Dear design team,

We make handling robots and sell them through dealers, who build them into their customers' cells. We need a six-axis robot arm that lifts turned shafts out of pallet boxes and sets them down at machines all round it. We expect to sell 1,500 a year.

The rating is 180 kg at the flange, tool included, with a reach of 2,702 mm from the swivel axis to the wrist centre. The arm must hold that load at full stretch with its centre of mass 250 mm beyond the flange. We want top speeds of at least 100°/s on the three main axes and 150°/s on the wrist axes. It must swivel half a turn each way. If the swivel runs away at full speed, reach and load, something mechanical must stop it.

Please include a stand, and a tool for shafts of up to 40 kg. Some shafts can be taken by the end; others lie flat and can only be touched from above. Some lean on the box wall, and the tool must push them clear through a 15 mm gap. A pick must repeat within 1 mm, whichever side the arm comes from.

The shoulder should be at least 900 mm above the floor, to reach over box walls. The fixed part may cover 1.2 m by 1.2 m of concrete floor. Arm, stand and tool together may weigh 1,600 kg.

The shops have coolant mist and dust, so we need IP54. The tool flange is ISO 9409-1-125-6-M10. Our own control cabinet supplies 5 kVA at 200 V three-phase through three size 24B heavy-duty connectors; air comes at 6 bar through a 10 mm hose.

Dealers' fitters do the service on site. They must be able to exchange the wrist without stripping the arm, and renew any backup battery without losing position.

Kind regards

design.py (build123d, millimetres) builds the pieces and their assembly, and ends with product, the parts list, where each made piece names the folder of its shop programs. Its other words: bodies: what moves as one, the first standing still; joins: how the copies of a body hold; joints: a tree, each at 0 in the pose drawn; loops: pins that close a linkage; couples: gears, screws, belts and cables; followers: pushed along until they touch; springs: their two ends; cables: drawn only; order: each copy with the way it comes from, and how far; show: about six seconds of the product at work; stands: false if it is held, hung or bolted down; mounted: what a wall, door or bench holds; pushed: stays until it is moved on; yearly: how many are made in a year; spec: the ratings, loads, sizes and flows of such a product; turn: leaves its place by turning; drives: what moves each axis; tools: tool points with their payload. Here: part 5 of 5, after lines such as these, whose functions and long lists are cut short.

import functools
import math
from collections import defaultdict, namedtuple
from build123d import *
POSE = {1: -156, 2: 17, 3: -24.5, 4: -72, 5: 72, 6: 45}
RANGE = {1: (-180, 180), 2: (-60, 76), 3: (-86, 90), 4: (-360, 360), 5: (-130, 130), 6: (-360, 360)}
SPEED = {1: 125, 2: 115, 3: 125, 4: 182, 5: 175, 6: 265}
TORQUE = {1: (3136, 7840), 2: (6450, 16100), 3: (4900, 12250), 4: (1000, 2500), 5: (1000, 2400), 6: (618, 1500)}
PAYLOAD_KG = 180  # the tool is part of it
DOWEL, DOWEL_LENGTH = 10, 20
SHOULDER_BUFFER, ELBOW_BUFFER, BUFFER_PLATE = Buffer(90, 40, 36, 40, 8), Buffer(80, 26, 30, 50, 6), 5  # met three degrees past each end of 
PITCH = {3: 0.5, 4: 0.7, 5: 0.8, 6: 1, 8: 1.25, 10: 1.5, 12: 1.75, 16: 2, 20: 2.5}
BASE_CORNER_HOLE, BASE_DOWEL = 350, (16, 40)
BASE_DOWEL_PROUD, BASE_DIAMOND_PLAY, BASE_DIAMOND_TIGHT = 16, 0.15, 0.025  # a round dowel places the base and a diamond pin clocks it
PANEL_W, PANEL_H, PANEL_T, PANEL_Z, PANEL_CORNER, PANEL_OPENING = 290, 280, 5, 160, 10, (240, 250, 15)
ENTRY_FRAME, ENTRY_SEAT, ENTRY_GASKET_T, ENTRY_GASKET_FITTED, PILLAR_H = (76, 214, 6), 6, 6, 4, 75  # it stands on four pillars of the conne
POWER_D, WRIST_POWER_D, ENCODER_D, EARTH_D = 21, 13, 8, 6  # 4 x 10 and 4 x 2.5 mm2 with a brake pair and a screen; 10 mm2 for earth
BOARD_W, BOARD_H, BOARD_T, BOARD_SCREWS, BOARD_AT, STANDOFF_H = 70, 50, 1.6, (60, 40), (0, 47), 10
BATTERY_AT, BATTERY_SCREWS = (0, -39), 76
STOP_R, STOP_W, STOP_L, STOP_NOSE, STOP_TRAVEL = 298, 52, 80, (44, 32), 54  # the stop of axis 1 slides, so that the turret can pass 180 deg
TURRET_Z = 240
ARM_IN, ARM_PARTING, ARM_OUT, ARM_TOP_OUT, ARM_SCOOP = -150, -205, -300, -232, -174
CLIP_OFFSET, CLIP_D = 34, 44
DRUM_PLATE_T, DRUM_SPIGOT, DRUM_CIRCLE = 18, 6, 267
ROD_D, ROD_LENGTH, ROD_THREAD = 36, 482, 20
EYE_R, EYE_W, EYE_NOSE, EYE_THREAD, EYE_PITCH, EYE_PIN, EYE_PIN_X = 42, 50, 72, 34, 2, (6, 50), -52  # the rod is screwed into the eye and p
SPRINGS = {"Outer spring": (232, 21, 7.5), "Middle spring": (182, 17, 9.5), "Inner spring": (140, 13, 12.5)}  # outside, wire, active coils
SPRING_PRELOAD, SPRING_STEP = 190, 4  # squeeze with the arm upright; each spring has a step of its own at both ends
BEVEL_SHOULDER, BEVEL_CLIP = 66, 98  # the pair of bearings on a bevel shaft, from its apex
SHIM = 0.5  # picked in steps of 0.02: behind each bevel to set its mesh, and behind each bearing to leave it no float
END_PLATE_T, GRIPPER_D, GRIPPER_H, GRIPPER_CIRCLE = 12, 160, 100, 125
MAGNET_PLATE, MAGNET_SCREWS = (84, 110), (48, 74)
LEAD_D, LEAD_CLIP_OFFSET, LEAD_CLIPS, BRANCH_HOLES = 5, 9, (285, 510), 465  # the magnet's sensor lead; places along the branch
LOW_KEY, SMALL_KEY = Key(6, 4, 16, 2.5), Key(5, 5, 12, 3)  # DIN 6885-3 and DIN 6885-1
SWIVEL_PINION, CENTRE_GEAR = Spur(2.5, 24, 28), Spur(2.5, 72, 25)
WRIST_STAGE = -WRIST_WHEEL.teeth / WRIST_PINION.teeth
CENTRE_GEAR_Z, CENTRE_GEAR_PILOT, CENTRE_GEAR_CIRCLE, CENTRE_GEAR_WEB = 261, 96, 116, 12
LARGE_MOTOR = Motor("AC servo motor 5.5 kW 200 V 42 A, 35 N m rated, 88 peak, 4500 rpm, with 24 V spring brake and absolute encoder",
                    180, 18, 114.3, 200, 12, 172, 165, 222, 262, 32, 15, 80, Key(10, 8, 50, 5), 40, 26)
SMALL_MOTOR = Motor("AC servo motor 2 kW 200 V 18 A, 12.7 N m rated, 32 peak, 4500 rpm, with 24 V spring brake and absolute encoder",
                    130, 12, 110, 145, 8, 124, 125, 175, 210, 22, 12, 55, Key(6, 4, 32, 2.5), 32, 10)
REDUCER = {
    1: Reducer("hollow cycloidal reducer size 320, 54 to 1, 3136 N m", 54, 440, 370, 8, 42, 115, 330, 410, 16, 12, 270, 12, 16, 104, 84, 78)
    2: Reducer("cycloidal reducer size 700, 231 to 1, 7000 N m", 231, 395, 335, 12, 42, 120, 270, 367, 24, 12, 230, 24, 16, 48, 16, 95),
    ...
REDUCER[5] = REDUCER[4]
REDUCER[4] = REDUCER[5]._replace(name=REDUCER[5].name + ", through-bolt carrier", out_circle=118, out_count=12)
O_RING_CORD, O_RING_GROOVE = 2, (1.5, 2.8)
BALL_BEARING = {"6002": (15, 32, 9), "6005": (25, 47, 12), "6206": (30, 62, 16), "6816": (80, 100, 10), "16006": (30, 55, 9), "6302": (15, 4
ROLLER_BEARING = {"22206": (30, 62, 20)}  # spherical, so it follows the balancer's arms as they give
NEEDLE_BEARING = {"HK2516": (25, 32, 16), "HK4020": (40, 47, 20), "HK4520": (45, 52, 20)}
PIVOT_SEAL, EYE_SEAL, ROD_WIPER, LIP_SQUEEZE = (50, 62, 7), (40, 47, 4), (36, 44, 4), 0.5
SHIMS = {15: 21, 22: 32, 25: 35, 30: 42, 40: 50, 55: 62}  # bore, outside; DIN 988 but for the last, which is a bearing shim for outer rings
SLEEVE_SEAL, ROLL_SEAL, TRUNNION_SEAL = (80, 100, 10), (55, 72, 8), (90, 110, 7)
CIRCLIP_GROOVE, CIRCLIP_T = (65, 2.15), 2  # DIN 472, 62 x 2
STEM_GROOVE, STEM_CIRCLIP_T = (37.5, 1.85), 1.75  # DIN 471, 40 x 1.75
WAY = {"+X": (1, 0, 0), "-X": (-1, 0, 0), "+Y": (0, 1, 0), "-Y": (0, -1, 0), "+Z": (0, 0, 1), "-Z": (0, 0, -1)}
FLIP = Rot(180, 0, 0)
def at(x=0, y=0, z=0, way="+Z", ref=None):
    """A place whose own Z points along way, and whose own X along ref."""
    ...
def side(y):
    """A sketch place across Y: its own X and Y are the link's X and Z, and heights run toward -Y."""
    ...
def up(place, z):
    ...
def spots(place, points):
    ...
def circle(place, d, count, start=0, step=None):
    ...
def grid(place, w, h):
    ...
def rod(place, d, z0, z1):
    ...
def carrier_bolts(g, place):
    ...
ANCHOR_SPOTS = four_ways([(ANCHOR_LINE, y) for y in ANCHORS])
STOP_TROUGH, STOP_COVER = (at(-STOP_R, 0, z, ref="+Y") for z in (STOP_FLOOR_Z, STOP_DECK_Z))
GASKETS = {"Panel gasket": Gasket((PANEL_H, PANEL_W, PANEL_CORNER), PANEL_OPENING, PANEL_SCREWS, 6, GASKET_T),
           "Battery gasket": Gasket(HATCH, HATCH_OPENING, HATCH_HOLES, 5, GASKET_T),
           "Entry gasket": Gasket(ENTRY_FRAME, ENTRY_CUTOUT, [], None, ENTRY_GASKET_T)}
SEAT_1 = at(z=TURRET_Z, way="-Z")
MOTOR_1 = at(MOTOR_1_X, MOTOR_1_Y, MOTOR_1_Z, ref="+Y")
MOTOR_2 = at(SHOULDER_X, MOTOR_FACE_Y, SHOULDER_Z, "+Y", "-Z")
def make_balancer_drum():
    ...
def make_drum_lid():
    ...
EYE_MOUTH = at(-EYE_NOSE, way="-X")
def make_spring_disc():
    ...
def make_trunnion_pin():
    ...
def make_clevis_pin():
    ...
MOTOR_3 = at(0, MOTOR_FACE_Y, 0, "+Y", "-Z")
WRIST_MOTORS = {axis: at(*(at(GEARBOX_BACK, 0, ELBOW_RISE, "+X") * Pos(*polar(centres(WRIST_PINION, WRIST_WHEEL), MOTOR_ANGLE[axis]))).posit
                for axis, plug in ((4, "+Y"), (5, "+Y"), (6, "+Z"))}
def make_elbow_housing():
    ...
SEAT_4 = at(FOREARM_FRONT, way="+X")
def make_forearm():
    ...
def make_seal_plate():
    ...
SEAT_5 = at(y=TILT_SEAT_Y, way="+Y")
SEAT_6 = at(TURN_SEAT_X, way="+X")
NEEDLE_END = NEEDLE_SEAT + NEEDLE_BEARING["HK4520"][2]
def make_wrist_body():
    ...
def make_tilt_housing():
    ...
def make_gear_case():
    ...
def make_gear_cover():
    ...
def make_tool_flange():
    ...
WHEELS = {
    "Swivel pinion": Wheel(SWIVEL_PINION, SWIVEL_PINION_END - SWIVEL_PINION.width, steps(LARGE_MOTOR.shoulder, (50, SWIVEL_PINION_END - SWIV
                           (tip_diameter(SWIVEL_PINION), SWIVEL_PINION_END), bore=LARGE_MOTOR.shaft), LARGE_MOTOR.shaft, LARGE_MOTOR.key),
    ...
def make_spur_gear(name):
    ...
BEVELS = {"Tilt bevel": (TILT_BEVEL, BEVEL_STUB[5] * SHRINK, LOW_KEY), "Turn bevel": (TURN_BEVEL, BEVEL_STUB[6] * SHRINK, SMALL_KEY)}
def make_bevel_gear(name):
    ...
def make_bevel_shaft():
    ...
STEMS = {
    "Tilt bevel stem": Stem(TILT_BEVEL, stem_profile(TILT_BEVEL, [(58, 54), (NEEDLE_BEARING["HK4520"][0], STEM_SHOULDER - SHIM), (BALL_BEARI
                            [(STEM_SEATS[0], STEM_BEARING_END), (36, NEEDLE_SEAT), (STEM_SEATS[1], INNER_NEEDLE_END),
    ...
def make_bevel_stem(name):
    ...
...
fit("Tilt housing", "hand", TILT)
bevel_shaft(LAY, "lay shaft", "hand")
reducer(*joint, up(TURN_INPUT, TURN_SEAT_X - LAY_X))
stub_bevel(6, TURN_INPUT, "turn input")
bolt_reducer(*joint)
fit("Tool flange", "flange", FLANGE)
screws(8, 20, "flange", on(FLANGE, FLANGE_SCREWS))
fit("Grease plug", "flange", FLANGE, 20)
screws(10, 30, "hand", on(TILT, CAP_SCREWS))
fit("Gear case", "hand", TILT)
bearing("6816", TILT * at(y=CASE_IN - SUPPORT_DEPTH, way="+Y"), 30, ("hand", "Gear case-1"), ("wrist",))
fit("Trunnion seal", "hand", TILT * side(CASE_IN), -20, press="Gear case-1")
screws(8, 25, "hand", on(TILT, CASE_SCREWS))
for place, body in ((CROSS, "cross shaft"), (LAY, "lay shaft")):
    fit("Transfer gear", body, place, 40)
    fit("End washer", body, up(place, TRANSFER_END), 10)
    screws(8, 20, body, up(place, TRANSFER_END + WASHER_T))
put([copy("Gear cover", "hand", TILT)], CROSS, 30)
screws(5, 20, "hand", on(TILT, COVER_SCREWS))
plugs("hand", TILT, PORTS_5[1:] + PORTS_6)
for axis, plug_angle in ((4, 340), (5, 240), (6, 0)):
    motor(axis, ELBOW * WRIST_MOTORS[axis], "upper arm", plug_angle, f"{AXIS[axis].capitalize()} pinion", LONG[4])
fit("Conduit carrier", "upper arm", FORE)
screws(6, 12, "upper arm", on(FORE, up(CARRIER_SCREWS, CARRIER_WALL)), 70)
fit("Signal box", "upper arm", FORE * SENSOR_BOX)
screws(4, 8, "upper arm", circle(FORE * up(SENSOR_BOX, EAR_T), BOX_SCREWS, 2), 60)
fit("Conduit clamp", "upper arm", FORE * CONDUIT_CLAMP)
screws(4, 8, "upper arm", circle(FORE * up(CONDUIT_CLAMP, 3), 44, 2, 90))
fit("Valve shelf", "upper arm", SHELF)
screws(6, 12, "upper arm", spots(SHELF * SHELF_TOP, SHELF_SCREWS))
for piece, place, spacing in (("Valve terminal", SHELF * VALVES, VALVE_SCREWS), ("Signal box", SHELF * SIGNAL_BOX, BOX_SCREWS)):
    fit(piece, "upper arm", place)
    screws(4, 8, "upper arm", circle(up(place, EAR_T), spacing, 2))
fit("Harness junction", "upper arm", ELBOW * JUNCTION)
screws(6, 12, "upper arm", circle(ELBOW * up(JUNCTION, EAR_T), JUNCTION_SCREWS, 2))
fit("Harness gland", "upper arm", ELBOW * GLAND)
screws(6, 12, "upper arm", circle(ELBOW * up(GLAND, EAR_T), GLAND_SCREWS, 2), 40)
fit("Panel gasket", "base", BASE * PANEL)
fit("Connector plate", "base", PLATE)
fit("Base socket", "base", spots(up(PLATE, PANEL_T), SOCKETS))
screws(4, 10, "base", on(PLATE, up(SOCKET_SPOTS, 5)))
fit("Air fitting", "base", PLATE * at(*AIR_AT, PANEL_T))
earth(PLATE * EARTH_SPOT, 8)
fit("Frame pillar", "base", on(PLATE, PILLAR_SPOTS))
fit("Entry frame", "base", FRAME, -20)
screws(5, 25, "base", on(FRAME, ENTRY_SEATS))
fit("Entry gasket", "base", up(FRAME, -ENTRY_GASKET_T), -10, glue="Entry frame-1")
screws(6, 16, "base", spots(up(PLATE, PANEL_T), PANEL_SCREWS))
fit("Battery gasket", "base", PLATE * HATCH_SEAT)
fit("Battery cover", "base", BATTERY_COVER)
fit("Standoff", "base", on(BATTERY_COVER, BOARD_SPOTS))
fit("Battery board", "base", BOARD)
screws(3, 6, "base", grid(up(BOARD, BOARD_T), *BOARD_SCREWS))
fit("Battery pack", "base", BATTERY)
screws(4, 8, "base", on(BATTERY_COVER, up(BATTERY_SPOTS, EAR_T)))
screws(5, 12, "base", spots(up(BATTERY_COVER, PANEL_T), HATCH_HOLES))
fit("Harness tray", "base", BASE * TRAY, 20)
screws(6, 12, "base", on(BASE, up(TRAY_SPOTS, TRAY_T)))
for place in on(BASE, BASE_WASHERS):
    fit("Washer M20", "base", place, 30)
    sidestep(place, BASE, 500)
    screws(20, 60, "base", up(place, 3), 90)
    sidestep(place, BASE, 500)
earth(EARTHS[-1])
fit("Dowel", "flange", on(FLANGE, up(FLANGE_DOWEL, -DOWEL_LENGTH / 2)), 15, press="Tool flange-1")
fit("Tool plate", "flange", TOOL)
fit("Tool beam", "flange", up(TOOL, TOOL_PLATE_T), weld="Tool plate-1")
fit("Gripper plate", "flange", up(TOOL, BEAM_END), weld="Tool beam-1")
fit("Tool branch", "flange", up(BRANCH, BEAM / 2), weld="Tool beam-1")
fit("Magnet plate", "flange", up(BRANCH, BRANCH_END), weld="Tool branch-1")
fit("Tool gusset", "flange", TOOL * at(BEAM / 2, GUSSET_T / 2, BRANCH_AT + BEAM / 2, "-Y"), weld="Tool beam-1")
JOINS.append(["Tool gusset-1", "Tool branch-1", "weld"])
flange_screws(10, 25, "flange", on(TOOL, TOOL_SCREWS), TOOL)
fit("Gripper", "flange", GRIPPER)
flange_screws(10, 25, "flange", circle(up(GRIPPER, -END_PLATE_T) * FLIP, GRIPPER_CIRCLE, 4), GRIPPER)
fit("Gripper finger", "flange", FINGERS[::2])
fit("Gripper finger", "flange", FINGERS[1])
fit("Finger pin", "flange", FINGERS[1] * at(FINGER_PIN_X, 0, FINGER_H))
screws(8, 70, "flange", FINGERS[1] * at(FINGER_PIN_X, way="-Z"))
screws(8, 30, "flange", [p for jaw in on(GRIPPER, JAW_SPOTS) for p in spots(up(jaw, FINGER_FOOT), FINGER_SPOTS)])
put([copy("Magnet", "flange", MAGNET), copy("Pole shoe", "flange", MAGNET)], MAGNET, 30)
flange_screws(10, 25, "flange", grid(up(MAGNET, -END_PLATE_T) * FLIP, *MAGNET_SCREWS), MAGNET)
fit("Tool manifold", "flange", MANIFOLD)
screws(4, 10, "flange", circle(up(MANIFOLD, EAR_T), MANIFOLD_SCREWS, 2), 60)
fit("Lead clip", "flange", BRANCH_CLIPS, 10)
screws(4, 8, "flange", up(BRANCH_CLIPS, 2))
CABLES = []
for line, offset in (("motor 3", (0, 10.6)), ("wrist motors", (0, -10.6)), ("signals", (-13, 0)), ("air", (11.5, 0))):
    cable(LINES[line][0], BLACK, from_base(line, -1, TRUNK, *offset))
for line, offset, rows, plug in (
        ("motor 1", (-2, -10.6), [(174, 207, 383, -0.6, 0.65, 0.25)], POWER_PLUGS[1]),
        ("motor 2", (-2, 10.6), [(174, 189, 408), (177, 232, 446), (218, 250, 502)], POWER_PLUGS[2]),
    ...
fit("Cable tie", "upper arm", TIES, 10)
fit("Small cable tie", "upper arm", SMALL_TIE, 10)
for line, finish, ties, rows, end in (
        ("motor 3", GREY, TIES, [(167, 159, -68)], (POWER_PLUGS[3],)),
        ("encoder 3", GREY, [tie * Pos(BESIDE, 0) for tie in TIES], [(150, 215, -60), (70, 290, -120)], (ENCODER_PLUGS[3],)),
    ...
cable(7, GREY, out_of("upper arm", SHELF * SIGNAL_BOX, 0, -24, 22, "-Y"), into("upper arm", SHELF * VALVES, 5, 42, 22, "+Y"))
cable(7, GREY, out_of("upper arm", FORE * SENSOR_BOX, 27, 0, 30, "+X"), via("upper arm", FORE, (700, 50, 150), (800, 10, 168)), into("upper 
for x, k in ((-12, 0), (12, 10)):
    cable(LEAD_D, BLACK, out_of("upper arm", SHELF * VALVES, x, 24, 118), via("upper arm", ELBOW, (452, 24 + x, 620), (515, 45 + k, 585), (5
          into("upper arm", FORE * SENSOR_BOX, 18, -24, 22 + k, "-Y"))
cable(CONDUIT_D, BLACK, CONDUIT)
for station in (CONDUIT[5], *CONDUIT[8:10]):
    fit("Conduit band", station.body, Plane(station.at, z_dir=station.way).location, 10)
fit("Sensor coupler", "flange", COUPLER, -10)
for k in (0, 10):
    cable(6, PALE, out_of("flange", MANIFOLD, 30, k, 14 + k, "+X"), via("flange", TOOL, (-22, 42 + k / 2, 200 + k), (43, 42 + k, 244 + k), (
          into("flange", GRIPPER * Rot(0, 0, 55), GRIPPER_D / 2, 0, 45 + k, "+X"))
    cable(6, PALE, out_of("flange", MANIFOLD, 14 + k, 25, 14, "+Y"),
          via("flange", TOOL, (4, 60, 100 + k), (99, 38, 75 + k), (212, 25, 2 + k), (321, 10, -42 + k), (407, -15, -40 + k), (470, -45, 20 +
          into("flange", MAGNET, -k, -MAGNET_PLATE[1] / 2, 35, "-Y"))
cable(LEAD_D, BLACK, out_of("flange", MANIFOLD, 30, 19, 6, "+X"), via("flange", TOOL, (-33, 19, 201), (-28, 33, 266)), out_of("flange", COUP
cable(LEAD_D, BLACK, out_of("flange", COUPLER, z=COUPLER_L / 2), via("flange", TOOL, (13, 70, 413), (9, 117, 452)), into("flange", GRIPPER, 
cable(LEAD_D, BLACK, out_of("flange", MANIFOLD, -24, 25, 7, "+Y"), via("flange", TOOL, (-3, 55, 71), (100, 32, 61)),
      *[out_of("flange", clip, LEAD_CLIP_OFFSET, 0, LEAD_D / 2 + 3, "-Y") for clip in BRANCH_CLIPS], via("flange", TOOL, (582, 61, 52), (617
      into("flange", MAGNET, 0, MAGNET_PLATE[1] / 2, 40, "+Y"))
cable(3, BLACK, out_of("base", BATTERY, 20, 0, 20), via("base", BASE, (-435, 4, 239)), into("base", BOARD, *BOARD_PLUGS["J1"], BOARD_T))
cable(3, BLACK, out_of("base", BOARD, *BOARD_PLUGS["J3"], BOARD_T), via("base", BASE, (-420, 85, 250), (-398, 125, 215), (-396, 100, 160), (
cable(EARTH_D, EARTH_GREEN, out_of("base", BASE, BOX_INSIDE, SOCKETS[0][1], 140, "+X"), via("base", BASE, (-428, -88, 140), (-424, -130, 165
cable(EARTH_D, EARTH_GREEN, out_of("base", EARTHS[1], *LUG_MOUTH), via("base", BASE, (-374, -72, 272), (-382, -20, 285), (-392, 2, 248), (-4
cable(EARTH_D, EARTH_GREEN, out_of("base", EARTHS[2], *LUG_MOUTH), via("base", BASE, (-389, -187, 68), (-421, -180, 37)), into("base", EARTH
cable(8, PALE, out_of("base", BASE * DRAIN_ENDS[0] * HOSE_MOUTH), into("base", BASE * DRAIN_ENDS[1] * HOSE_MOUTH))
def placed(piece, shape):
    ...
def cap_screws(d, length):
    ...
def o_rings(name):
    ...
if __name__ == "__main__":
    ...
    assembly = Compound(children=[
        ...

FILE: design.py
        *placed("Middle spring", make_spring("Middle spring")),  # Middle spring
        *placed("Outer spring", make_spring("Outer spring")),  # Outer spring
        *placed("Spring disc", make_spring_disc()),  # Spring disc
        *placed("Balancer drum", make_balancer_drum()),  # Balancer drum
        *placed("Drum lid", make_drum_lid()),  # Drum lid
        *placed("Trunnion pin", make_trunnion_pin()),  # Trunnion pin
        *placed("Clevis pin", make_clevis_pin()),  # Clevis pin
        *placed("Elbow housing", make_elbow_housing()),  # Elbow housing
        *placed("Forearm", make_forearm()),  # Forearm
        *placed("Seal plate", make_seal_plate()),  # Seal plate
        *placed("Roll tube", make_long_shaft(4)),  # Roll tube
        *placed("Roll wheel", make_spur_gear("Roll wheel")),  # Roll wheel
        *placed("Wrist body", make_wrist_body()),  # Wrist body
        *placed("Tilt tube", make_long_shaft(5)),  # Tilt tube
        *placed("Tilt bevel stem", make_bevel_stem("Tilt bevel stem")),  # Tilt bevel stem
        *placed("Turn bevel stem", make_bevel_stem("Turn bevel stem")),  # Turn bevel stem
        *placed("Tilt bevel", make_bevel_gear("Tilt bevel")),  # Tilt bevel
        *placed("Turn shaft", make_long_shaft(6)),  # Turn shaft
        *placed("Turn bevel", make_bevel_gear("Turn bevel")),  # Turn bevel
        *placed("Bevel shaft", make_bevel_shaft()),  # Bevel shaft
        *placed("Tilt housing", make_tilt_housing()),  # Tilt housing
        *placed("Tool flange", make_tool_flange()),  # Tool flange
        *placed("Gear case", make_gear_case()),  # Gear case
        *placed("Transfer gear", make_spur_gear("Transfer gear")),  # Transfer gear
        *placed("End washer", make_end_washer("End washer")),  # End washer
        *placed("Gear cover", make_gear_cover()),  # Gear cover
        *placed("Tilt wheel", make_spur_gear("Tilt wheel")),  # Tilt wheel
        *placed("Turn wheel", make_spur_gear("Turn wheel")),  # Turn wheel
        *placed("Roll pinion", make_spur_gear("Roll pinion")),  # Roll pinion
        *placed("Tilt pinion", make_spur_gear("Tilt pinion")),  # Tilt pinion
        *placed("Turn pinion", make_spur_gear("Turn pinion")),  # Turn pinion
        *placed("Conduit carrier", make_conduit_carrier()),  # Conduit carrier
        *placed("Valve shelf", make_valve_shelf()),  # Valve shelf
        *placed("Tool plate", make_tool_plate()),  # Tool plate
        *placed("Tool beam", make_tool_beam()),  # Tool beam
        *placed("Gripper plate", make_gripper_plate()),  # Gripper plate
        *placed("Tool branch", make_tool_branch()),  # Tool branch
        *placed("Magnet plate", make_magnet_plate()),  # Magnet plate
        *placed("Tool gusset", make_tool_gusset()),  # Tool gusset
        *placed("Gripper finger", make_gripper_finger()),  # Gripper finger
        *placed("Finger pin", make_finger_pin()),  # Finger pin
        *placed("Levelling bolt", make_hex_bolt(20, 50, 30, 12.5)),  # Levelling bolt
        *placed("Floor anchor", make_anchor()),  # Floor anchor
        *placed("Sleeve seal", make_shaft_seal(*SLEEVE_SEAL)),  # Sleeve seal
        *placed("Swivel reducer case", make_reducer_case(REDUCER[1])),  # Swivel reducer case
        *placed("Swivel reducer carrier", make_reducer_carrier(1)),  # Swivel reducer carrier
        *placed("Swivel reducer input", make_reducer_input(1)),  # Swivel reducer input
        *placed("Dowel", rod(at(), DOWEL, 0, DOWEL_LENGTH)),  # Dowel
        *placed("Diamond pin", make_diamond_pin()),  # Diamond pin
        *placed("Base dowel", rod(at(), BASE_DOWEL[0], 0, BASE_DOWEL[1])),  # Base dowel
        *placed("Base diamond pin", make_diamond_pin(*BASE_DOWEL, BASE_DOWEL_PROUD, BASE_DIAMOND_PLAY, BASE_DIAMOND_TIGHT)),  # Base diamond pin
        *placed("Washer M20", ring(37, 21, 0, 3)),  # Washer M20
        *placed("Large motor stator", make_motor_stator(LARGE_MOTOR)),  # Large motor stator
        *placed("Large motor rotor", make_motor_rotor(LARGE_MOTOR)),  # Large motor rotor
        *placed("Large motor brake", make_motor_brake(LARGE_MOTOR)),  # Large motor brake
        *placed("Large motor encoder", make_motor_encoder(LARGE_MOTOR)),  # Large motor encoder
        *placed("Large motor plug", make_motor_plug(LARGE_MOTOR)),  # Large motor plug
        *placed("Grease plug", make_grease_plug()),  # Grease plug
        *placed("Harness clip", make_p_clip(CLIP_D, CLIP_OFFSET, 6)),  # Harness clip
        *placed("Lead clip", make_p_clip(LEAD_D, LEAD_CLIP_OFFSET, 4)),  # Lead clip
        *placed("Cable tie", make_cable_tie(POWER_D)),  # Cable tie
        *placed("Small cable tie", make_cable_tie(WRIST_POWER_D)),  # Small cable tie
        *placed("Conduit band", make_conduit_band()),  # Conduit band
        *placed("Sensor coupler", make_sensor_coupler()),  # Sensor coupler
        *placed("Base socket", make_base_socket()),  # Base socket
        *placed("Air fitting", make_air_fitting()),  # Air fitting
        *placed("Standoff", make_standoff(3, 5.5, STANDOFF_H, 7)),  # Standoff
        *placed("Frame pillar", make_standoff(5, 8, PILLAR_H, 12)),  # Frame pillar
        *placed("Battery pack", make_eared_box(60, 52, 20, BATTERY_SCREWS, 4)),  # Battery pack
        *placed("Earth lug", make_earth_lug()),  # Earth lug
        *placed("Shoulder reducer case", make_reducer_case(REDUCER[2])),  # Shoulder reducer case
        *placed("Shoulder reducer carrier", make_reducer_carrier(2)),  # Shoulder reducer carrier
        *placed("Shoulder reducer input", make_reducer_input(2)),  # Shoulder reducer input
        *placed("Stop buffer", make_buffer(SHOULDER_BUFFER)),  # Stop buffer
        *placed("Bearing HK4020 cup", make_needle_cup("HK4020")),  # Bearing HK4020 cup
        *placed("Bearing HK4020 needles", make_needles("HK4020")),  # Bearing HK4020 needles
        *placed("Elbow reducer case", make_reducer_case(REDUCER[3])),  # Elbow reducer case
        *placed("Elbow reducer carrier", make_reducer_carrier(3)),  # Elbow reducer carrier
        *placed("Elbow reducer input", make_reducer_input(3)),  # Elbow reducer input
        *placed("Roll seal", make_shaft_seal(*ROLL_SEAL)),  # Roll seal
        *placed("Wrist reducer case", make_reducer_case(REDUCER[5])),  # Wrist reducer case
        *placed("Wrist reducer carrier", make_reducer_carrier(5)),  # Wrist reducer carrier
        *placed("Roll reducer input", make_reducer_input(4)),  # Roll reducer input
        *placed("Low key", make_key(LOW_KEY)),  # Low key
        *placed("Bearing 6909 outer ring", make_bearing_ring("6909", True)),  # Bearing 6909 outer ring
        *placed("Bearing 6909 inner ring", make_bearing_ring("6909", False)),  # Bearing 6909 inner ring
        *placed("Bearing HK4520 cup", make_needle_cup("HK4520")),  # Bearing HK4520 cup
        *placed("Bearing HK4520 needles", make_needles("HK4520")),  # Bearing HK4520 needles
        *placed("Bearing 16006 outer ring", make_bearing_ring("16006", True)),  # Bearing 16006 outer ring
        *placed("Bearing 16006 inner ring", make_bearing_ring("16006", False)),  # Bearing 16006 inner ring
        *placed("Bearing HK2516 cup", make_needle_cup("HK2516")),  # Bearing HK2516 cup
        *placed("Bearing HK2516 needles", make_needles("HK2516")),  # Bearing HK2516 needles
        *placed("Small key", make_key(SMALL_KEY)),  # Small key
        *placed("Bearing 6206 outer ring", make_bearing_ring("6206", True)),  # Bearing 6206 outer ring
        *placed("Bearing 6206 inner ring", make_bearing_ring("6206", False)),  # Bearing 6206 inner ring
        *placed("Circlip", make_circlip(CIRCLIP_GROOVE[0], 55, CIRCLIP_T)),  # Circlip
        *placed("Tilt reducer input", make_reducer_input(5)),  # Tilt reducer input
        *placed("Flange reducer case", make_reducer_case(REDUCER[6])),  # Flange reducer case
        *placed("Flange reducer carrier", make_reducer_carrier(6)),  # Flange reducer carrier
        *placed("Turn reducer input", make_reducer_input(6)),  # Turn reducer input
        *placed("Bearing 6816 outer ring", make_bearing_ring("6816", True)),  # Bearing 6816 outer ring
        *placed("Bearing 6816 inner ring", make_bearing_ring("6816", False)),  # Bearing 6816 inner ring
        *placed("Trunnion seal", make_shaft_seal(*TRUNNION_SEAL)),  # Trunnion seal
        *placed("Bearing 6005 outer ring", make_bearing_ring("6005", True)),  # Bearing 6005 outer ring
        *placed("Bearing 6005 inner ring", make_bearing_ring("6005", False)),  # Bearing 6005 inner ring
        *placed("Bearing 6908 outer ring", make_bearing_ring("6908", True)),  # Bearing 6908 outer ring
        *placed("Bearing 6908 inner ring", make_bearing_ring("6908", False)),  # Bearing 6908 inner ring
        *placed("Bearing 22206 outer ring", make_bearing_ring("22206", True)),  # Bearing 22206 outer ring
        *placed("Bearing 22206 inner ring", make_bearing_ring("22206", False)),  # Bearing 22206 inner ring
        *placed("Roll reducer case", make_reducer_case(REDUCER[4])),  # Roll reducer case
        *placed("Roll reducer carrier", make_reducer_carrier(4)),  # Roll reducer carrier
        *placed("Tilt tube seal", make_nested_seal(5)),  # Tilt tube seal
        *placed("Turn shaft seal", make_nested_seal(6)),  # Turn shaft seal
        *placed("Stem circlip", make_circlip(46, STEM_GROOVE[0], STEM_CIRCLIP_T)),  # Stem circlip
        *placed("Shim 15", ring(SHIMS[15], 15, 0, SHIM)),  # Shim 15
        *placed("Shim 22", ring(SHIMS[22], 22, 0, SHIM)),  # Shim 22
        *placed("Shim 25", ring(SHIMS[25], 25, 0, SHIM)),  # Shim 25
        *placed("Shim 30", ring(SHIMS[30], 30, 0, SHIM)),  # Shim 30

        *placed("Shim 40", ring(SHIMS[40], 40, 0, SHIM)),  # Shim 40
        *placed("Shim 55", ring(SHIMS[55], 55, 0, SHIM)),  # Shim 55
        *placed("Pivot seal", make_shaft_seal(*PIVOT_SEAL)),  # Pivot seal
        *placed("Eye seal", make_lip_ring(*EYE_SEAL)),  # Eye seal
        *placed("Rod wiper", make_lip_ring(*ROD_WIPER)),  # Rod wiper
        *placed("Eye pin", make_eye_pin()),  # Eye pin
        *placed("Grease nipple", make_grease_nipple(10, 11)),  # Grease nipple
        *placed("Small grease nipple", make_grease_nipple(6, 7)),  # Small grease nipple
        *placed("Drain elbow", make_drain_elbow()),  # Drain elbow
        *placed("Drain cap", make_drain_cap()),  # Drain cap
        *placed("Elbow buffer", make_buffer(ELBOW_BUFFER)),  # Elbow buffer
        *placed("Stop pad", make_stop_pad()),  # Stop pad
        *placed("Entry frame", make_entry_frame()),  # Entry frame
        *placed("Toothed washer", make_toothed_washer()),  # Toothed washer
        *placed("Bearing 6302 outer ring", make_bearing_ring("6302", True)),  # Bearing 6302 outer ring
        *placed("Bearing 6302 inner ring", make_bearing_ring("6302", False)),  # Bearing 6302 inner ring
        *placed("Bearing 6002 outer ring", make_bearing_ring("6002", True)),  # Bearing 6002 outer ring
        *placed("Bearing 6002 inner ring", make_bearing_ring("6002", False)),  # Bearing 6002 inner ring
        *placed("Small motor stator", make_motor_stator(SMALL_MOTOR)),  # Small motor stator
        *placed("Small motor rotor", make_motor_rotor(SMALL_MOTOR)),  # Small motor rotor
        *placed("Small motor brake", make_motor_brake(SMALL_MOTOR)),  # Small motor brake
        *placed("Small motor encoder", make_motor_encoder(SMALL_MOTOR)),  # Small motor encoder
        *placed("Small motor plug", make_motor_plug(SMALL_MOTOR)),  # Small motor plug
        *placed("Signal box", make_eared_box(54, 48, 50, BOX_SCREWS, 4)),  # Signal box
        *placed("Conduit clamp", make_conduit_clamp()),  # Conduit clamp
        *placed("Valve terminal", make_valve_terminal()),  # Valve terminal
        *placed("Harness junction", make_harness_junction()),  # Harness junction
        *placed("Harness gland", make_harness_gland()),  # Harness gland
        *placed("Gripper", make_gripper()),  # Gripper
        *placed("Magnet", make_magnet()),  # Magnet
        *placed("Pole shoe", make_pole_shoe()),  # Pole shoe
        *placed("Tool manifold", make_eared_box(60, 50, 44, MANIFOLD_SCREWS, 4)),  # Tool manifold
        *o_rings("O-ring 367x2"),  # O-ring 367x2
        *o_rings("O-ring 96x2"),  # O-ring 96x2
        *o_rings("O-ring 79x2"),  # O-ring 79x2
        *o_rings("O-ring 111x2"),  # O-ring 111x2
        *o_rings("O-ring 332x2"),  # O-ring 332x2
        *o_rings("O-ring 146x2"),  # O-ring 146x2
        *o_rings("O-ring 267x2"),  # O-ring 267x2
        *o_rings("O-ring 157x2"),  # O-ring 157x2
        *o_rings("O-ring 133x2"),  # O-ring 133x2
        *o_rings("O-ring 132x2"),  # O-ring 132x2
        *o_rings("O-ring 107x2"),  # O-ring 107x2
        *o_rings("O-ring 39x2"),  # O-ring 39x2
        *cap_screws(3, 6),  # Screw M3x6
        *cap_screws(4, 8),  # Screw M4x8
        *cap_screws(4, 10),  # Screw M4x10
        *cap_screws(5, 10),  # Screw M5x10
        *cap_screws(5, 12),  # Screw M5x12
        *cap_screws(5, 20),  # Screw M5x20
        *cap_screws(5, 25),  # Screw M5x25
        *cap_screws(6, 8),  # Screw M6x8
        *cap_screws(6, 12),  # Screw M6x12
        *cap_screws(6, 16),  # Screw M6x16
        *cap_screws(6, 80),  # Screw M6x80
        *cap_screws(8, 16),  # Screw M8x16
        *cap_screws(8, 20),  # Screw M8x20
        *cap_screws(8, 25),  # Screw M8x25
        *cap_screws(8, 30),  # Screw M8x30
        *cap_screws(8, 35),  # Screw M8x35
        *cap_screws(8, 40),  # Screw M8x40
        *cap_screws(8, 45),  # Screw M8x45
        *cap_screws(8, 55),  # Screw M8x55
        *cap_screws(8, 70),  # Screw M8x70
        *cap_screws(10, 25),  # Screw M10x25
        *cap_screws(10, 30),  # Screw M10x30
        *cap_screws(10, 35),  # Screw M10x35
        *cap_screws(10, 70),  # Screw M10x70
        *cap_screws(12, 16),  # Screw M12x16
        *cap_screws(12, 35),  # Screw M12x35
        *cap_screws(12, 60),  # Screw M12x60
        *cap_screws(16, 50),  # Screw M16x50
        *cap_screws(16, 55),  # Screw M16x55
        *cap_screws(20, 60),  # Screw M20x60
        *cap_screws(20, 70),  # Screw M20x70
    ])

# ---------------------------------------------------------------- product
BLUE, IRON, STEEL, GEAR_STEEL, ALUMINIUM = "#2450b0 paint", "ductile iron", "mild steel S235", "case-hardening steel 16MnCr5", "aluminium 6061-T6"
MADE = [
    (STEEL, BLUE, ["Floor plate", "Pedestal wall", "Top plate", "Connector plate", "Arm cover", "Drum lid", "Battery cover", "Harness tray"]),
    ("steel C45", BLUE, ["Stop cover"]),
    ("steel S355", "zinc steel", ["Crush tube"]),
    (STEEL, "black paint", ["Harness guard", "Conduit carrier", "Valve shelf"]),
    (IRON, BLUE, ["Base", "Turret", "Lower arm", "Balancer drum", "Drum plate", "Elbow housing", "Forearm", "Wrist body", "Tilt housing"]),
    ("aluminium A356", BLUE, ["Gear case", "Gear cover"]),
    (GEAR_STEEL, "bright steel", [*WHEELS, *BEVELS, *STEMS, "Bevel shaft", "Seal track"]),
    ("alloy steel 42CrMo4", BLUE, ["Trunnion pin", "Clevis pin"]),
    ("cast steel", BLUE, ["Rod eye"]),
    ("steel C45", "bright steel", ["Cable sleeve", "Balancer rod", "Spring disc", "Tool flange", *END_WASHERS]),
    ("steel C45", "blackened steel", ["Finger pin"]),
    ("alloy steel 42CrMo4", "blackened steel", ["Swivel stop"]),
    ("alloy steel 42CrMo4", "bright steel", list(SHAFT_PIECE.values())),
    ("phosphor bronze", "bronze", ["Guide bush"]),
    ("stainless steel 304", "stainless steel", ["Zero mark"]),
    (ALUMINIUM, "aluminium", ["Tool plate", "Tool beam", "Tool branch", "Tool gusset", "Gripper plate", "Magnet plate", "Gripper finger"]),
    ("FR4", "green plastic", ["Battery board"]),
    ("PA6", "white plastic", ["Sleeve liner"]),
    ("foam", "black rubber", list(GASKETS)),
    (STEEL, "bright steel", ["Seal plate", "Bearing retainer"]),
]
PAINTED_OVER = {(5, 20), (8, 20), (8, 35), (8, 40), (10, 30), (10, 35), (12, 60)}  # screws that are fitted before the top coat


def bought(name, finish, grams, material="steel", threads=()):
    return {"bought": name, "finish": finish, "material": material, "grams": round(grams, 1), **({"threads": list(threads)} if threads else {})}


def threads(places, d, depth, male=False, pitch=None):
    return [{"male": male, "d": d, "pitch": pitch or PITCH[d], "from": point(p), "to": point(p, z=-depth)} for p in places]


pieces = {name: {"folder": name.lower().replace(" ", "_"), "material": material, "finish": finish} for material, finish, names in MADE for name in names}
pieces |= {name: {"folder": name.lower().replace(" ", "_"), "material": "spring steel", "finish": "blackened steel"} for name in SPRINGS}
pieces["Balancer rod"]["threads"] = threads([at(z=ROD_LENGTH + EYE_THREAD)], ROD_D, EYE_THREAD, True, EYE_PITCH)
pieces["Rod eye"]["threads"] = threads([EYE_MOUTH], ROD_D, EYE_THREAD + 4, pitch=EYE_PITCH)
pieces |= {name: {"bought": f"ISO4762 M{d}x{length}", "finish": BLUE if (d, length) in PAINTED_OVER else "blackened steel" if d > 12 else "zinc steel"} for name, (d, length) in SCREWS.items()}
pieces |= {name: {"bought": f"ORING {bore}x{O_RING_CORD}"} for name, bore in O_RINGS.items()}
for size, m in (("Large", LARGE_MOTOR), ("Small", SMALL_MOTOR)):
    for part, finish, share in (("stator", "black paint", 560), ("rotor", "bright steel", 260), ("brake", "black paint", 150), ("encoder", "black plastic", 20), ("plug", "#6b6a4e paint", 10)):
        pieces[f"{size} motor {part}"] = bought(m.name, finish, share * m.kg, threads=threads([at(z=m.reach)], 8, 24) * (part == "rotor"))
for axis, g in REDUCER.items():
    case, carrier = (430, 550) if axis == 4 else (810, 170)
    pieces[f"{SIZE[axis]} reducer case"] = bought(g.name, BLUE, case * g.kg)
    pieces[f"{SIZE[axis]} reducer carrier"] = bought(g.name, "blackened steel", carrier * g.kg,
                                                     threads=threads(carrier_bolts(g, at(z=g.height)), g.out_screw, 2 * g.out_screw) * (axis != 4) + threads([at(z=g.height)], 10, 12, pitch=1) * (axis == 6))
    pieces[f"{AXIS[axis].capitalize()} reducer input"] = bought(g.name, "bright steel", 20 * g.kg,
                                                                threads=threads(circle(at(z=TURRET_Z - CENTRE_GEAR_Z, way="-Z"), CENTRE_GEAR_CIRCLE, 6), 8, 10) * (axis == 1))
for kind, sizes in (("ball bearing", BALL_BEARING), ("spherical roller bearing", ROLLER_BEARING), ("caged needle bush", NEEDLE_BEARING)):
    parts = ("cup", "needles") if sizes is NEEDLE_BEARING else ("outer ring", "inner ring")
    pieces |= {f"Bearing {size} {part}": bought(f"{kind} {size}{'-2RS' * (size in ('6908', '6909'))}, {bore} x {od} x {width}", "bright steel", 0.0021 * (od**2 - bore**2) * width)
               for size, (bore, od, width) in sizes.items() for part in parts}
pieces |= {f"Shim {bore}": bought(f"shim ring {bore} x {od} x {SHIM}, steel{', DIN 988' * (bore != 55)}", "bright steel", (od**2 - bore**2) / 325) for bore, od in SHIMS.items()}
pieces |= {name: bought(f"polyurethane buffer {b.length} x {b.width} x {b.height}, 92 Shore A, bonded to a steel plate", "black rubber", grams, "rubber")
           for name, b, grams in (("Stop buffer", SHOULDER_BUFFER, 250), ("Elbow buffer", ELBOW_BUFFER, 130))}
pieces |= {
    "Dowel": {"bought": f"ISO2338 {DOWEL}x{DOWEL_LENGTH}"},
    "Diamond pin": bought(f"diamond locating pin {DOWEL} x {DOWEL_LENGTH}, shank m6, hardened and ground", "bright steel", 10),
    "Washer M20": {"bought": "ISO7089 M20"},
    "Levelling bolt": {"bought": "ISO4017 M20x50"},
    "Floor anchor": bought("wedge anchor M20 with nut and washer", "zinc steel", 230),
    "Grease plug": bought("screw plug DIN908 M10x1, steel, hexagon socket 5", "zinc steel", 7.3, threads=threads([at()], 10, 8, True, 1)),
    "Base dowel": {"bought": f"ISO2338 {BASE_DOWEL[0]}x{BASE_DOWEL[1]}"},
    "Base diamond pin": bought(f"diamond locating pin {BASE_DOWEL[0]} x {BASE_DOWEL[1]}, shank p6, head {BASE_DOWEL[0] - BASE_DIAMOND_PLAY:g}, hardened and ground", "bright steel", 53),
    "Grease nipple": bought("grease nipple M10x1, DIN 71412 A, straight", "zinc steel", 6.1, threads=threads([at()], 10, 5.5, True, 1)),
    "Small grease nipple": bought("grease nipple M6, DIN 71412 A, straight", "zinc steel", 3.1, threads=threads([at()], 6, 5.5, True)),
    "Drain elbow": bought("push-in elbow for 8 mm grease hose, M10x1", "nickel", 22, "brass", threads([at()], 10, 7, True, 1)),
    "Drain cap": bought("screw plug M10x1 with a 30 mm knob", "black plastic", 9, "PA6", threads([at()], 10, 8, True, 1)),
    "Stop pad": bought("polyurethane buffer cap 35 x 4, 92 Shore A, bonded to a steel cup for an M6 screw", "black rubber", 25, "rubber"),
    "Entry frame": bought("split cable gland frame, IP54, with a strain-relief grommet for each line", "black plastic", 300, "PA6"),
    "Toothed washer": bought("toothed lock washer DIN 6798 A 6.4", "zinc steel", 0.4, "spring steel"),
    "Eye pin": bought("slotted spring pin ISO 8752 6 x 50, heavy duty, 26.04 kN", "blackened steel", 6.9, "spring steel"),
    "Eye seal": bought("sealing ring G 40 x 47 x 4 for needle bushes, nbr", "black rubber", 4, "rubber"),
    "Pivot seal": bought("rotary shaft seal 50 x 62 x 7, type A, nbr", "black rubber", 14, "rubber"),
    "Rod wiper": bought("rod wiper 36 x 44 x 4 in a steel case, nbr", "black rubber", 5, "rubber"),
    "Tilt tube seal": bought("rotary shaft seal 32 x 52 x 7, type A, nbr", "black rubber", 18, "rubber"),
    "Turn shaft seal": bought("rotary shaft seal 18 x 35 x 7, type A, nbr", "black rubber", 10, "rubber"),
    "Stem circlip": bought("shaft circlip DIN 471 40 x 1.75, groove 37.5 x 1.85", "blackened spring steel", 6, "spring steel") | {"flexible": True},
    "Earth lug": bought("ring terminal for the 10 mm2 protective earth wire, hole 6.6", "nickel", 4, "copper"),
    "Roll seal": bought("rotary shaft seal 55 x 72 x 8, type A, nbr", "black rubber", 28, "rubber"),
    "Low key": bought("parallel key DIN6885-3 A 6 x 4 x 16, steel C45", "bright steel", 2.8),
    "Small key": bought("parallel key DIN6885 A 5 x 5 x 12, steel C45", "bright steel", 2.1),
    "Circlip": bought("bore circlip DIN 472 62 x 2, groove 65 x 2.15", "blackened spring steel", 12, "spring steel") | {"flexible": True},
    "Sleeve seal": bought("rotary shaft seal 80 x 100 x 10, type A, nbr", "black rubber", 45, "rubber"),
    "Trunnion seal": bought("rotary shaft seal 90 x 110 x 7, type A, nbr", "black rubber", 45, "rubber"),
    "Base socket": bought("heavy-duty connector size 24B, bulkhead housing with keyed modular insert, 830 V, 150 A for 10 s and 100 A steady", "grey paint", 420, "aluminium"),
    "Air fitting": bought("bulkhead push-in fitting for 10 mm hose, M16x1", "nickel", 35, "brass", threads([at()], 16, 14, True, 1)),
    "Standoff": bought("hexagon standoff M3x10, male and female", "brass", 2, "brass", threads([at()], 3, PANEL_T, True) + threads([at(z=STANDOFF_H)], 3, 7)),
    "Frame pillar": bought("hexagon standoff M5x75, male and female", "zinc steel", 31, threads=threads([at()], 5, PANEL_T, True) + threads([at(z=PILLAR_H)], 5, 12)),
    "Battery pack": bought("encoder backup battery pack 3.6 V 8 Ah, primary cells, with fuse and plug", "black plastic", 95, "ABS"),
    "Harness clip": bought("harness clamp for a 44 mm bundle, steel with a rubber sleeve", "black rubber", 28),
    "Lead clip": bought("cable clip for a 5 mm lead", "black plastic", 1.5, "PA6"),
    "Cable tie": bought("cable tie 5 x 150", "white plastic", 1, "PA6"),
    "Small cable tie": bought("cable tie 5 x 100", "white plastic", 0.8, "PA6"),
    "Conduit band": bought("wear ring for 28 mm corrugated conduit", "black plastic", 6, "PA6"),
    "Sensor coupler": bought("sensor plug and socket M12, four poles", "black plastic", 14, "PA6"),
    "Harness junction": bought("harness junction, a breakout moulded on by the harness maker with a strain relief for each line; all lines run through uncut", "black plastic", 420, "PA6"),
    "Harness gland": bought("split flange cable gland for a 44 mm bundle, with rubber clamping insert and bell mouth", "black plastic", 85, "PA6"),
    "Signal box": bought("sensor and valve junction box 24 V", "light grey paint", 160, "aluminium"),
    "Valve terminal": bought("valve terminal, four 5/2 solenoid valves, 24 V DC 8 W", "aluminium", 950, "aluminium"),
    "Tool manifold": bought("air and signal manifold with conduit gland", "aluminium", 240, "aluminium"),
    "Conduit clamp": bought("conduit holder for 28 mm corrugated conduit", "black plastic", 130, "PA6"),
    "Gripper": bought("pneumatic three-jaw centric gripper size 160", "#b9b08e paint", 5600, "aluminium",
                      threads(circle(at(way="-Z"), GRIPPER_CIRCLE, 4), 10, 20) + threads([p for jaw in JAW_SPOTS for p in spots(jaw, FINGER_SPOTS)], 8, 16)),
    "Magnet": bought("air-switched magnetic gripper with vee pole shoe", "#b5482f paint", 4200, "aluminium", threads(grid(at(way="-Z"), *MAGNET_SCREWS), 10, 20)),
    "Pole shoe": bought("air-switched magnetic gripper with vee pole shoe", "bright steel", 2400),
}

LINKS = ["base", "turret", "lower arm", "upper arm", "wrist", "hand", "flange"]
AXES = {1: TURRET * SEAT_1 * FLIP, 2: ARM * at(y=ARM_IN / 2, way="+Y"), 3: ELBOW * side(ARM_IN / 2), 4: FORE * SEAT_4, 5: NECK * side(0), 6: FLANGE}


def hinge(name, parent, place, moves=None):
    return {"name": name, "type": "hinge", "on": parent, "moves": moves or name, "at": point(place), "axis": heading(place)}


def geared(follows, drive, ratio, follower, driver):
    return {"follows": follows, "drive": drive, "ratio": ratio, "between": [follower, driver]}


def reduced(follows, axis, sense):
    return geared(follows, AXIS[axis], sense * REDUCER[axis].ratio, INPUTS[axis], CARRIERS[axis]) | {"unit": True}


product = {
    "name": "Six-axis handling robot, 180 kg, 2702 mm reach",
    "yearly": 1500,
    "pieces": pieces,
    "bodies": dict(BODIES),
    # Dowels, seals and bearing rings are drawn at nominal size, and are tight by their tolerances; the rings on plain shafting also get retaining compound
    "joins": JOINS,
    "joints": [
        *[hinge(AXIS[k], LINKS[k - 1], AXES[k], LINKS[k]) | {"range": [end - POSE[k] for end in RANGE[k]]} for k in AXIS],
        hinge("centre gear", "turret", up(TURRET, CENTRE_GEAR_Z)),
        hinge("swivel rotor", "turret", TURRET * MOTOR_1),
        hinge("shoulder rotor", "turret", TURRET * MOTOR_2),
        hinge("elbow rotor", "upper arm", ELBOW * MOTOR_3),
        *[hinge(f"{AXIS[k]} rotor", "upper arm", ELBOW * WRIST_MOTORS[k] * FLIP) for k in WRIST_MOTORS],
        hinge("roll tube", "upper arm", LONG[4]),
        hinge("tilt tube", "wrist", NECK * at(-NEEDLE_END, way="+X")),
        hinge("tilt input", "wrist", NECK * SEAT_5),
        hinge("turn shaft", "upper arm", LONG[6]),
        hinge("cross shaft", "wrist", up(CROSS, BEVEL_SHOULDER)),
        hinge("lay shaft", "hand", up(LAY, BEVEL_SHOULDER)),
        hinge("turn input", "hand", TILT * SEAT_6),
        hinge("drum", "turret", DRUM * side(0)),
        {"name": "rod", "type": "slide", "on": "drum", "moves": "rod", "at": point(FRONT), "axis": heading(FRONT), "range": [-25, 215]},
        {"name": "swivel stop", "type": "slide", "on": "base", "moves": "swivel stop", "at": point(BASE * STOP_TROUGH), "axis": WAY["+Y"], "range": [-STOP_TRAVEL, STOP_TRAVEL]},
    ],
    "followers": [{"joint": "swivel stop", "between": ["Swivel stop-1", "Turret-1"], "pushed": True}],
    "loops": [{"between": ["rod", "lower arm"], "at": point(EYE), "axis": heading(EYE * side(0))}],

    "couples": [
        reduced("centre gear", 1, -1),
        geared("swivel rotor", "centre gear", -CENTRE_GEAR.teeth / SWIVEL_PINION.teeth, "Swivel pinion-1", "Centre gear-1"),
        reduced("shoulder rotor", 2, 1),
        reduced("elbow rotor", 3, 1),
        reduced("roll tube", 4, 1),
        geared("roll rotor", "roll tube", WRIST_STAGE, "Roll pinion-1", "Roll wheel-1"),
        reduced("tilt input", 5, -1),
        geared("tilt tube", "tilt input", 1, "Tilt bevel stem-1", "Tilt bevel-1"),
        geared("tilt rotor", "tilt tube", WRIST_STAGE, "Tilt pinion-1", "Tilt wheel-1"),
        reduced("turn input", 6, 1),
        geared("lay shaft", "turn input", -1, "Bevel shaft-2", "Turn bevel-1"),
        geared("cross shaft", "lay shaft", -1, "Transfer gear-1", "Transfer gear-2"),
        geared("turn shaft", "cross shaft", 1, "Turn bevel stem-1", "Bevel shaft-1"),
        geared("turn rotor", "turn shaft", WRIST_STAGE, "Turn pinion-1", "Turn wheel-1"),
    ],
    "springs": [{"copy": f"{name}-1", "from": ["drum", point(FRONT, z=-DRUM_SPIGOT - k * SPRING_STEP)], "to": ["rod", point(DISC, z=k * SPRING_STEP)]}
                for k, name in enumerate(SPRINGS)],
    # At full stretch the balancer pulls 25 kN and takes 5600 of the shoulder's 10400 N m; the most that is left for the drive is 5000, or 5600 with the payload 340 mm out.
    # Speeds are the top ones: above 1500 rpm a motor gives its rated power, and the controller slows a heavy lift to suit.
    "drives": [{"joint": AXIS[k], "by": [STATORS[k], ROTORS[k]], "rated": TORQUE[k][0], "peak": TORQUE[k][1], "speed": SPEED[k], "brake": True,
                **({"with": AXIS[k - 1]} if k > 4 else {})} for k in AXIS],
    "tools": [{"on": "Tool flange-1", "at": point(TOOL), "payload_kg": PAYLOAD_KG}],
    # Rails, all from the separate 5 kVA cabinet, which holds the breaker, the fuses, the six amplifiers, the brake relays and the two-channel stop circuit:
    #   200 V three-phase, one amplifier a motor, 42 A on 10 mm2 (axes 1 to 3) and 18 A on 2.5 mm2 (axes 4 to 6), 2.5 times that at peak.
    #     The first socket feeds motors 3 to 6, the third motors 1 and 2.
    #   24 V 1 A a brake, on two more cores of each power lead; a stop opens the drive contactor and drops all six brakes.
    #   5 V 0.2 A an encoder with its serial pair: second socket, encoder leads; 3.6 V backup from the battery pack through the battery board.
    #   24 V 2 A for the valves and the tool's sensors: second socket, signal trunk, signal boxes, conduit. Air at 6 bar: fitting, hose, valve terminal, conduit.
    # Axes 1 and 2 have leads of their own; motor 3 has its own power lead, and the rest share two trunks as far as the junction on the elbow, where they fan out with no plug but each motor's own.
    "cables": CABLES,
    "order": ORDER,
    "show": [
        {"move": {"shoulder": -14, "elbow": 16, "tilt": -20}, "seconds": 1},
        {"move": {"swivel": 110, "shoulder": -30, "elbow": 30, "roll": 72, "tilt": -72, "turn": -45}, "seconds": 1.5},
        {"move": {"swivel": 156, "shoulder": 8, "elbow": 34, "tilt": -146, "turn": 50}, "seconds": 1.3},
        {"move": {"swivel": 90, "shoulder": -20, "elbow": 28, "roll": 30, "tilt": -60, "turn": 0}, "seconds": 1.2},
        {"move": dict.fromkeys(AXIS.values(), 0), "seconds": 1.4},
    ],
    "stands": False,
    "mounted": ["Floor plate-1", *[f"Floor anchor-{k + 1}" for k in range(len(ANCHOR_SPOTS))]],
    "spec": {"grams": 1000 * (1150 + 260 + 20), "volts": 200, "watts": 5000, "ip": 54,
             "loads": [{"on": "Tool flange-1", "newtons": round(9.81 * PAYLOAD_KG), "way": [0, 0, -1], "at": point(TOOL)}]},
}
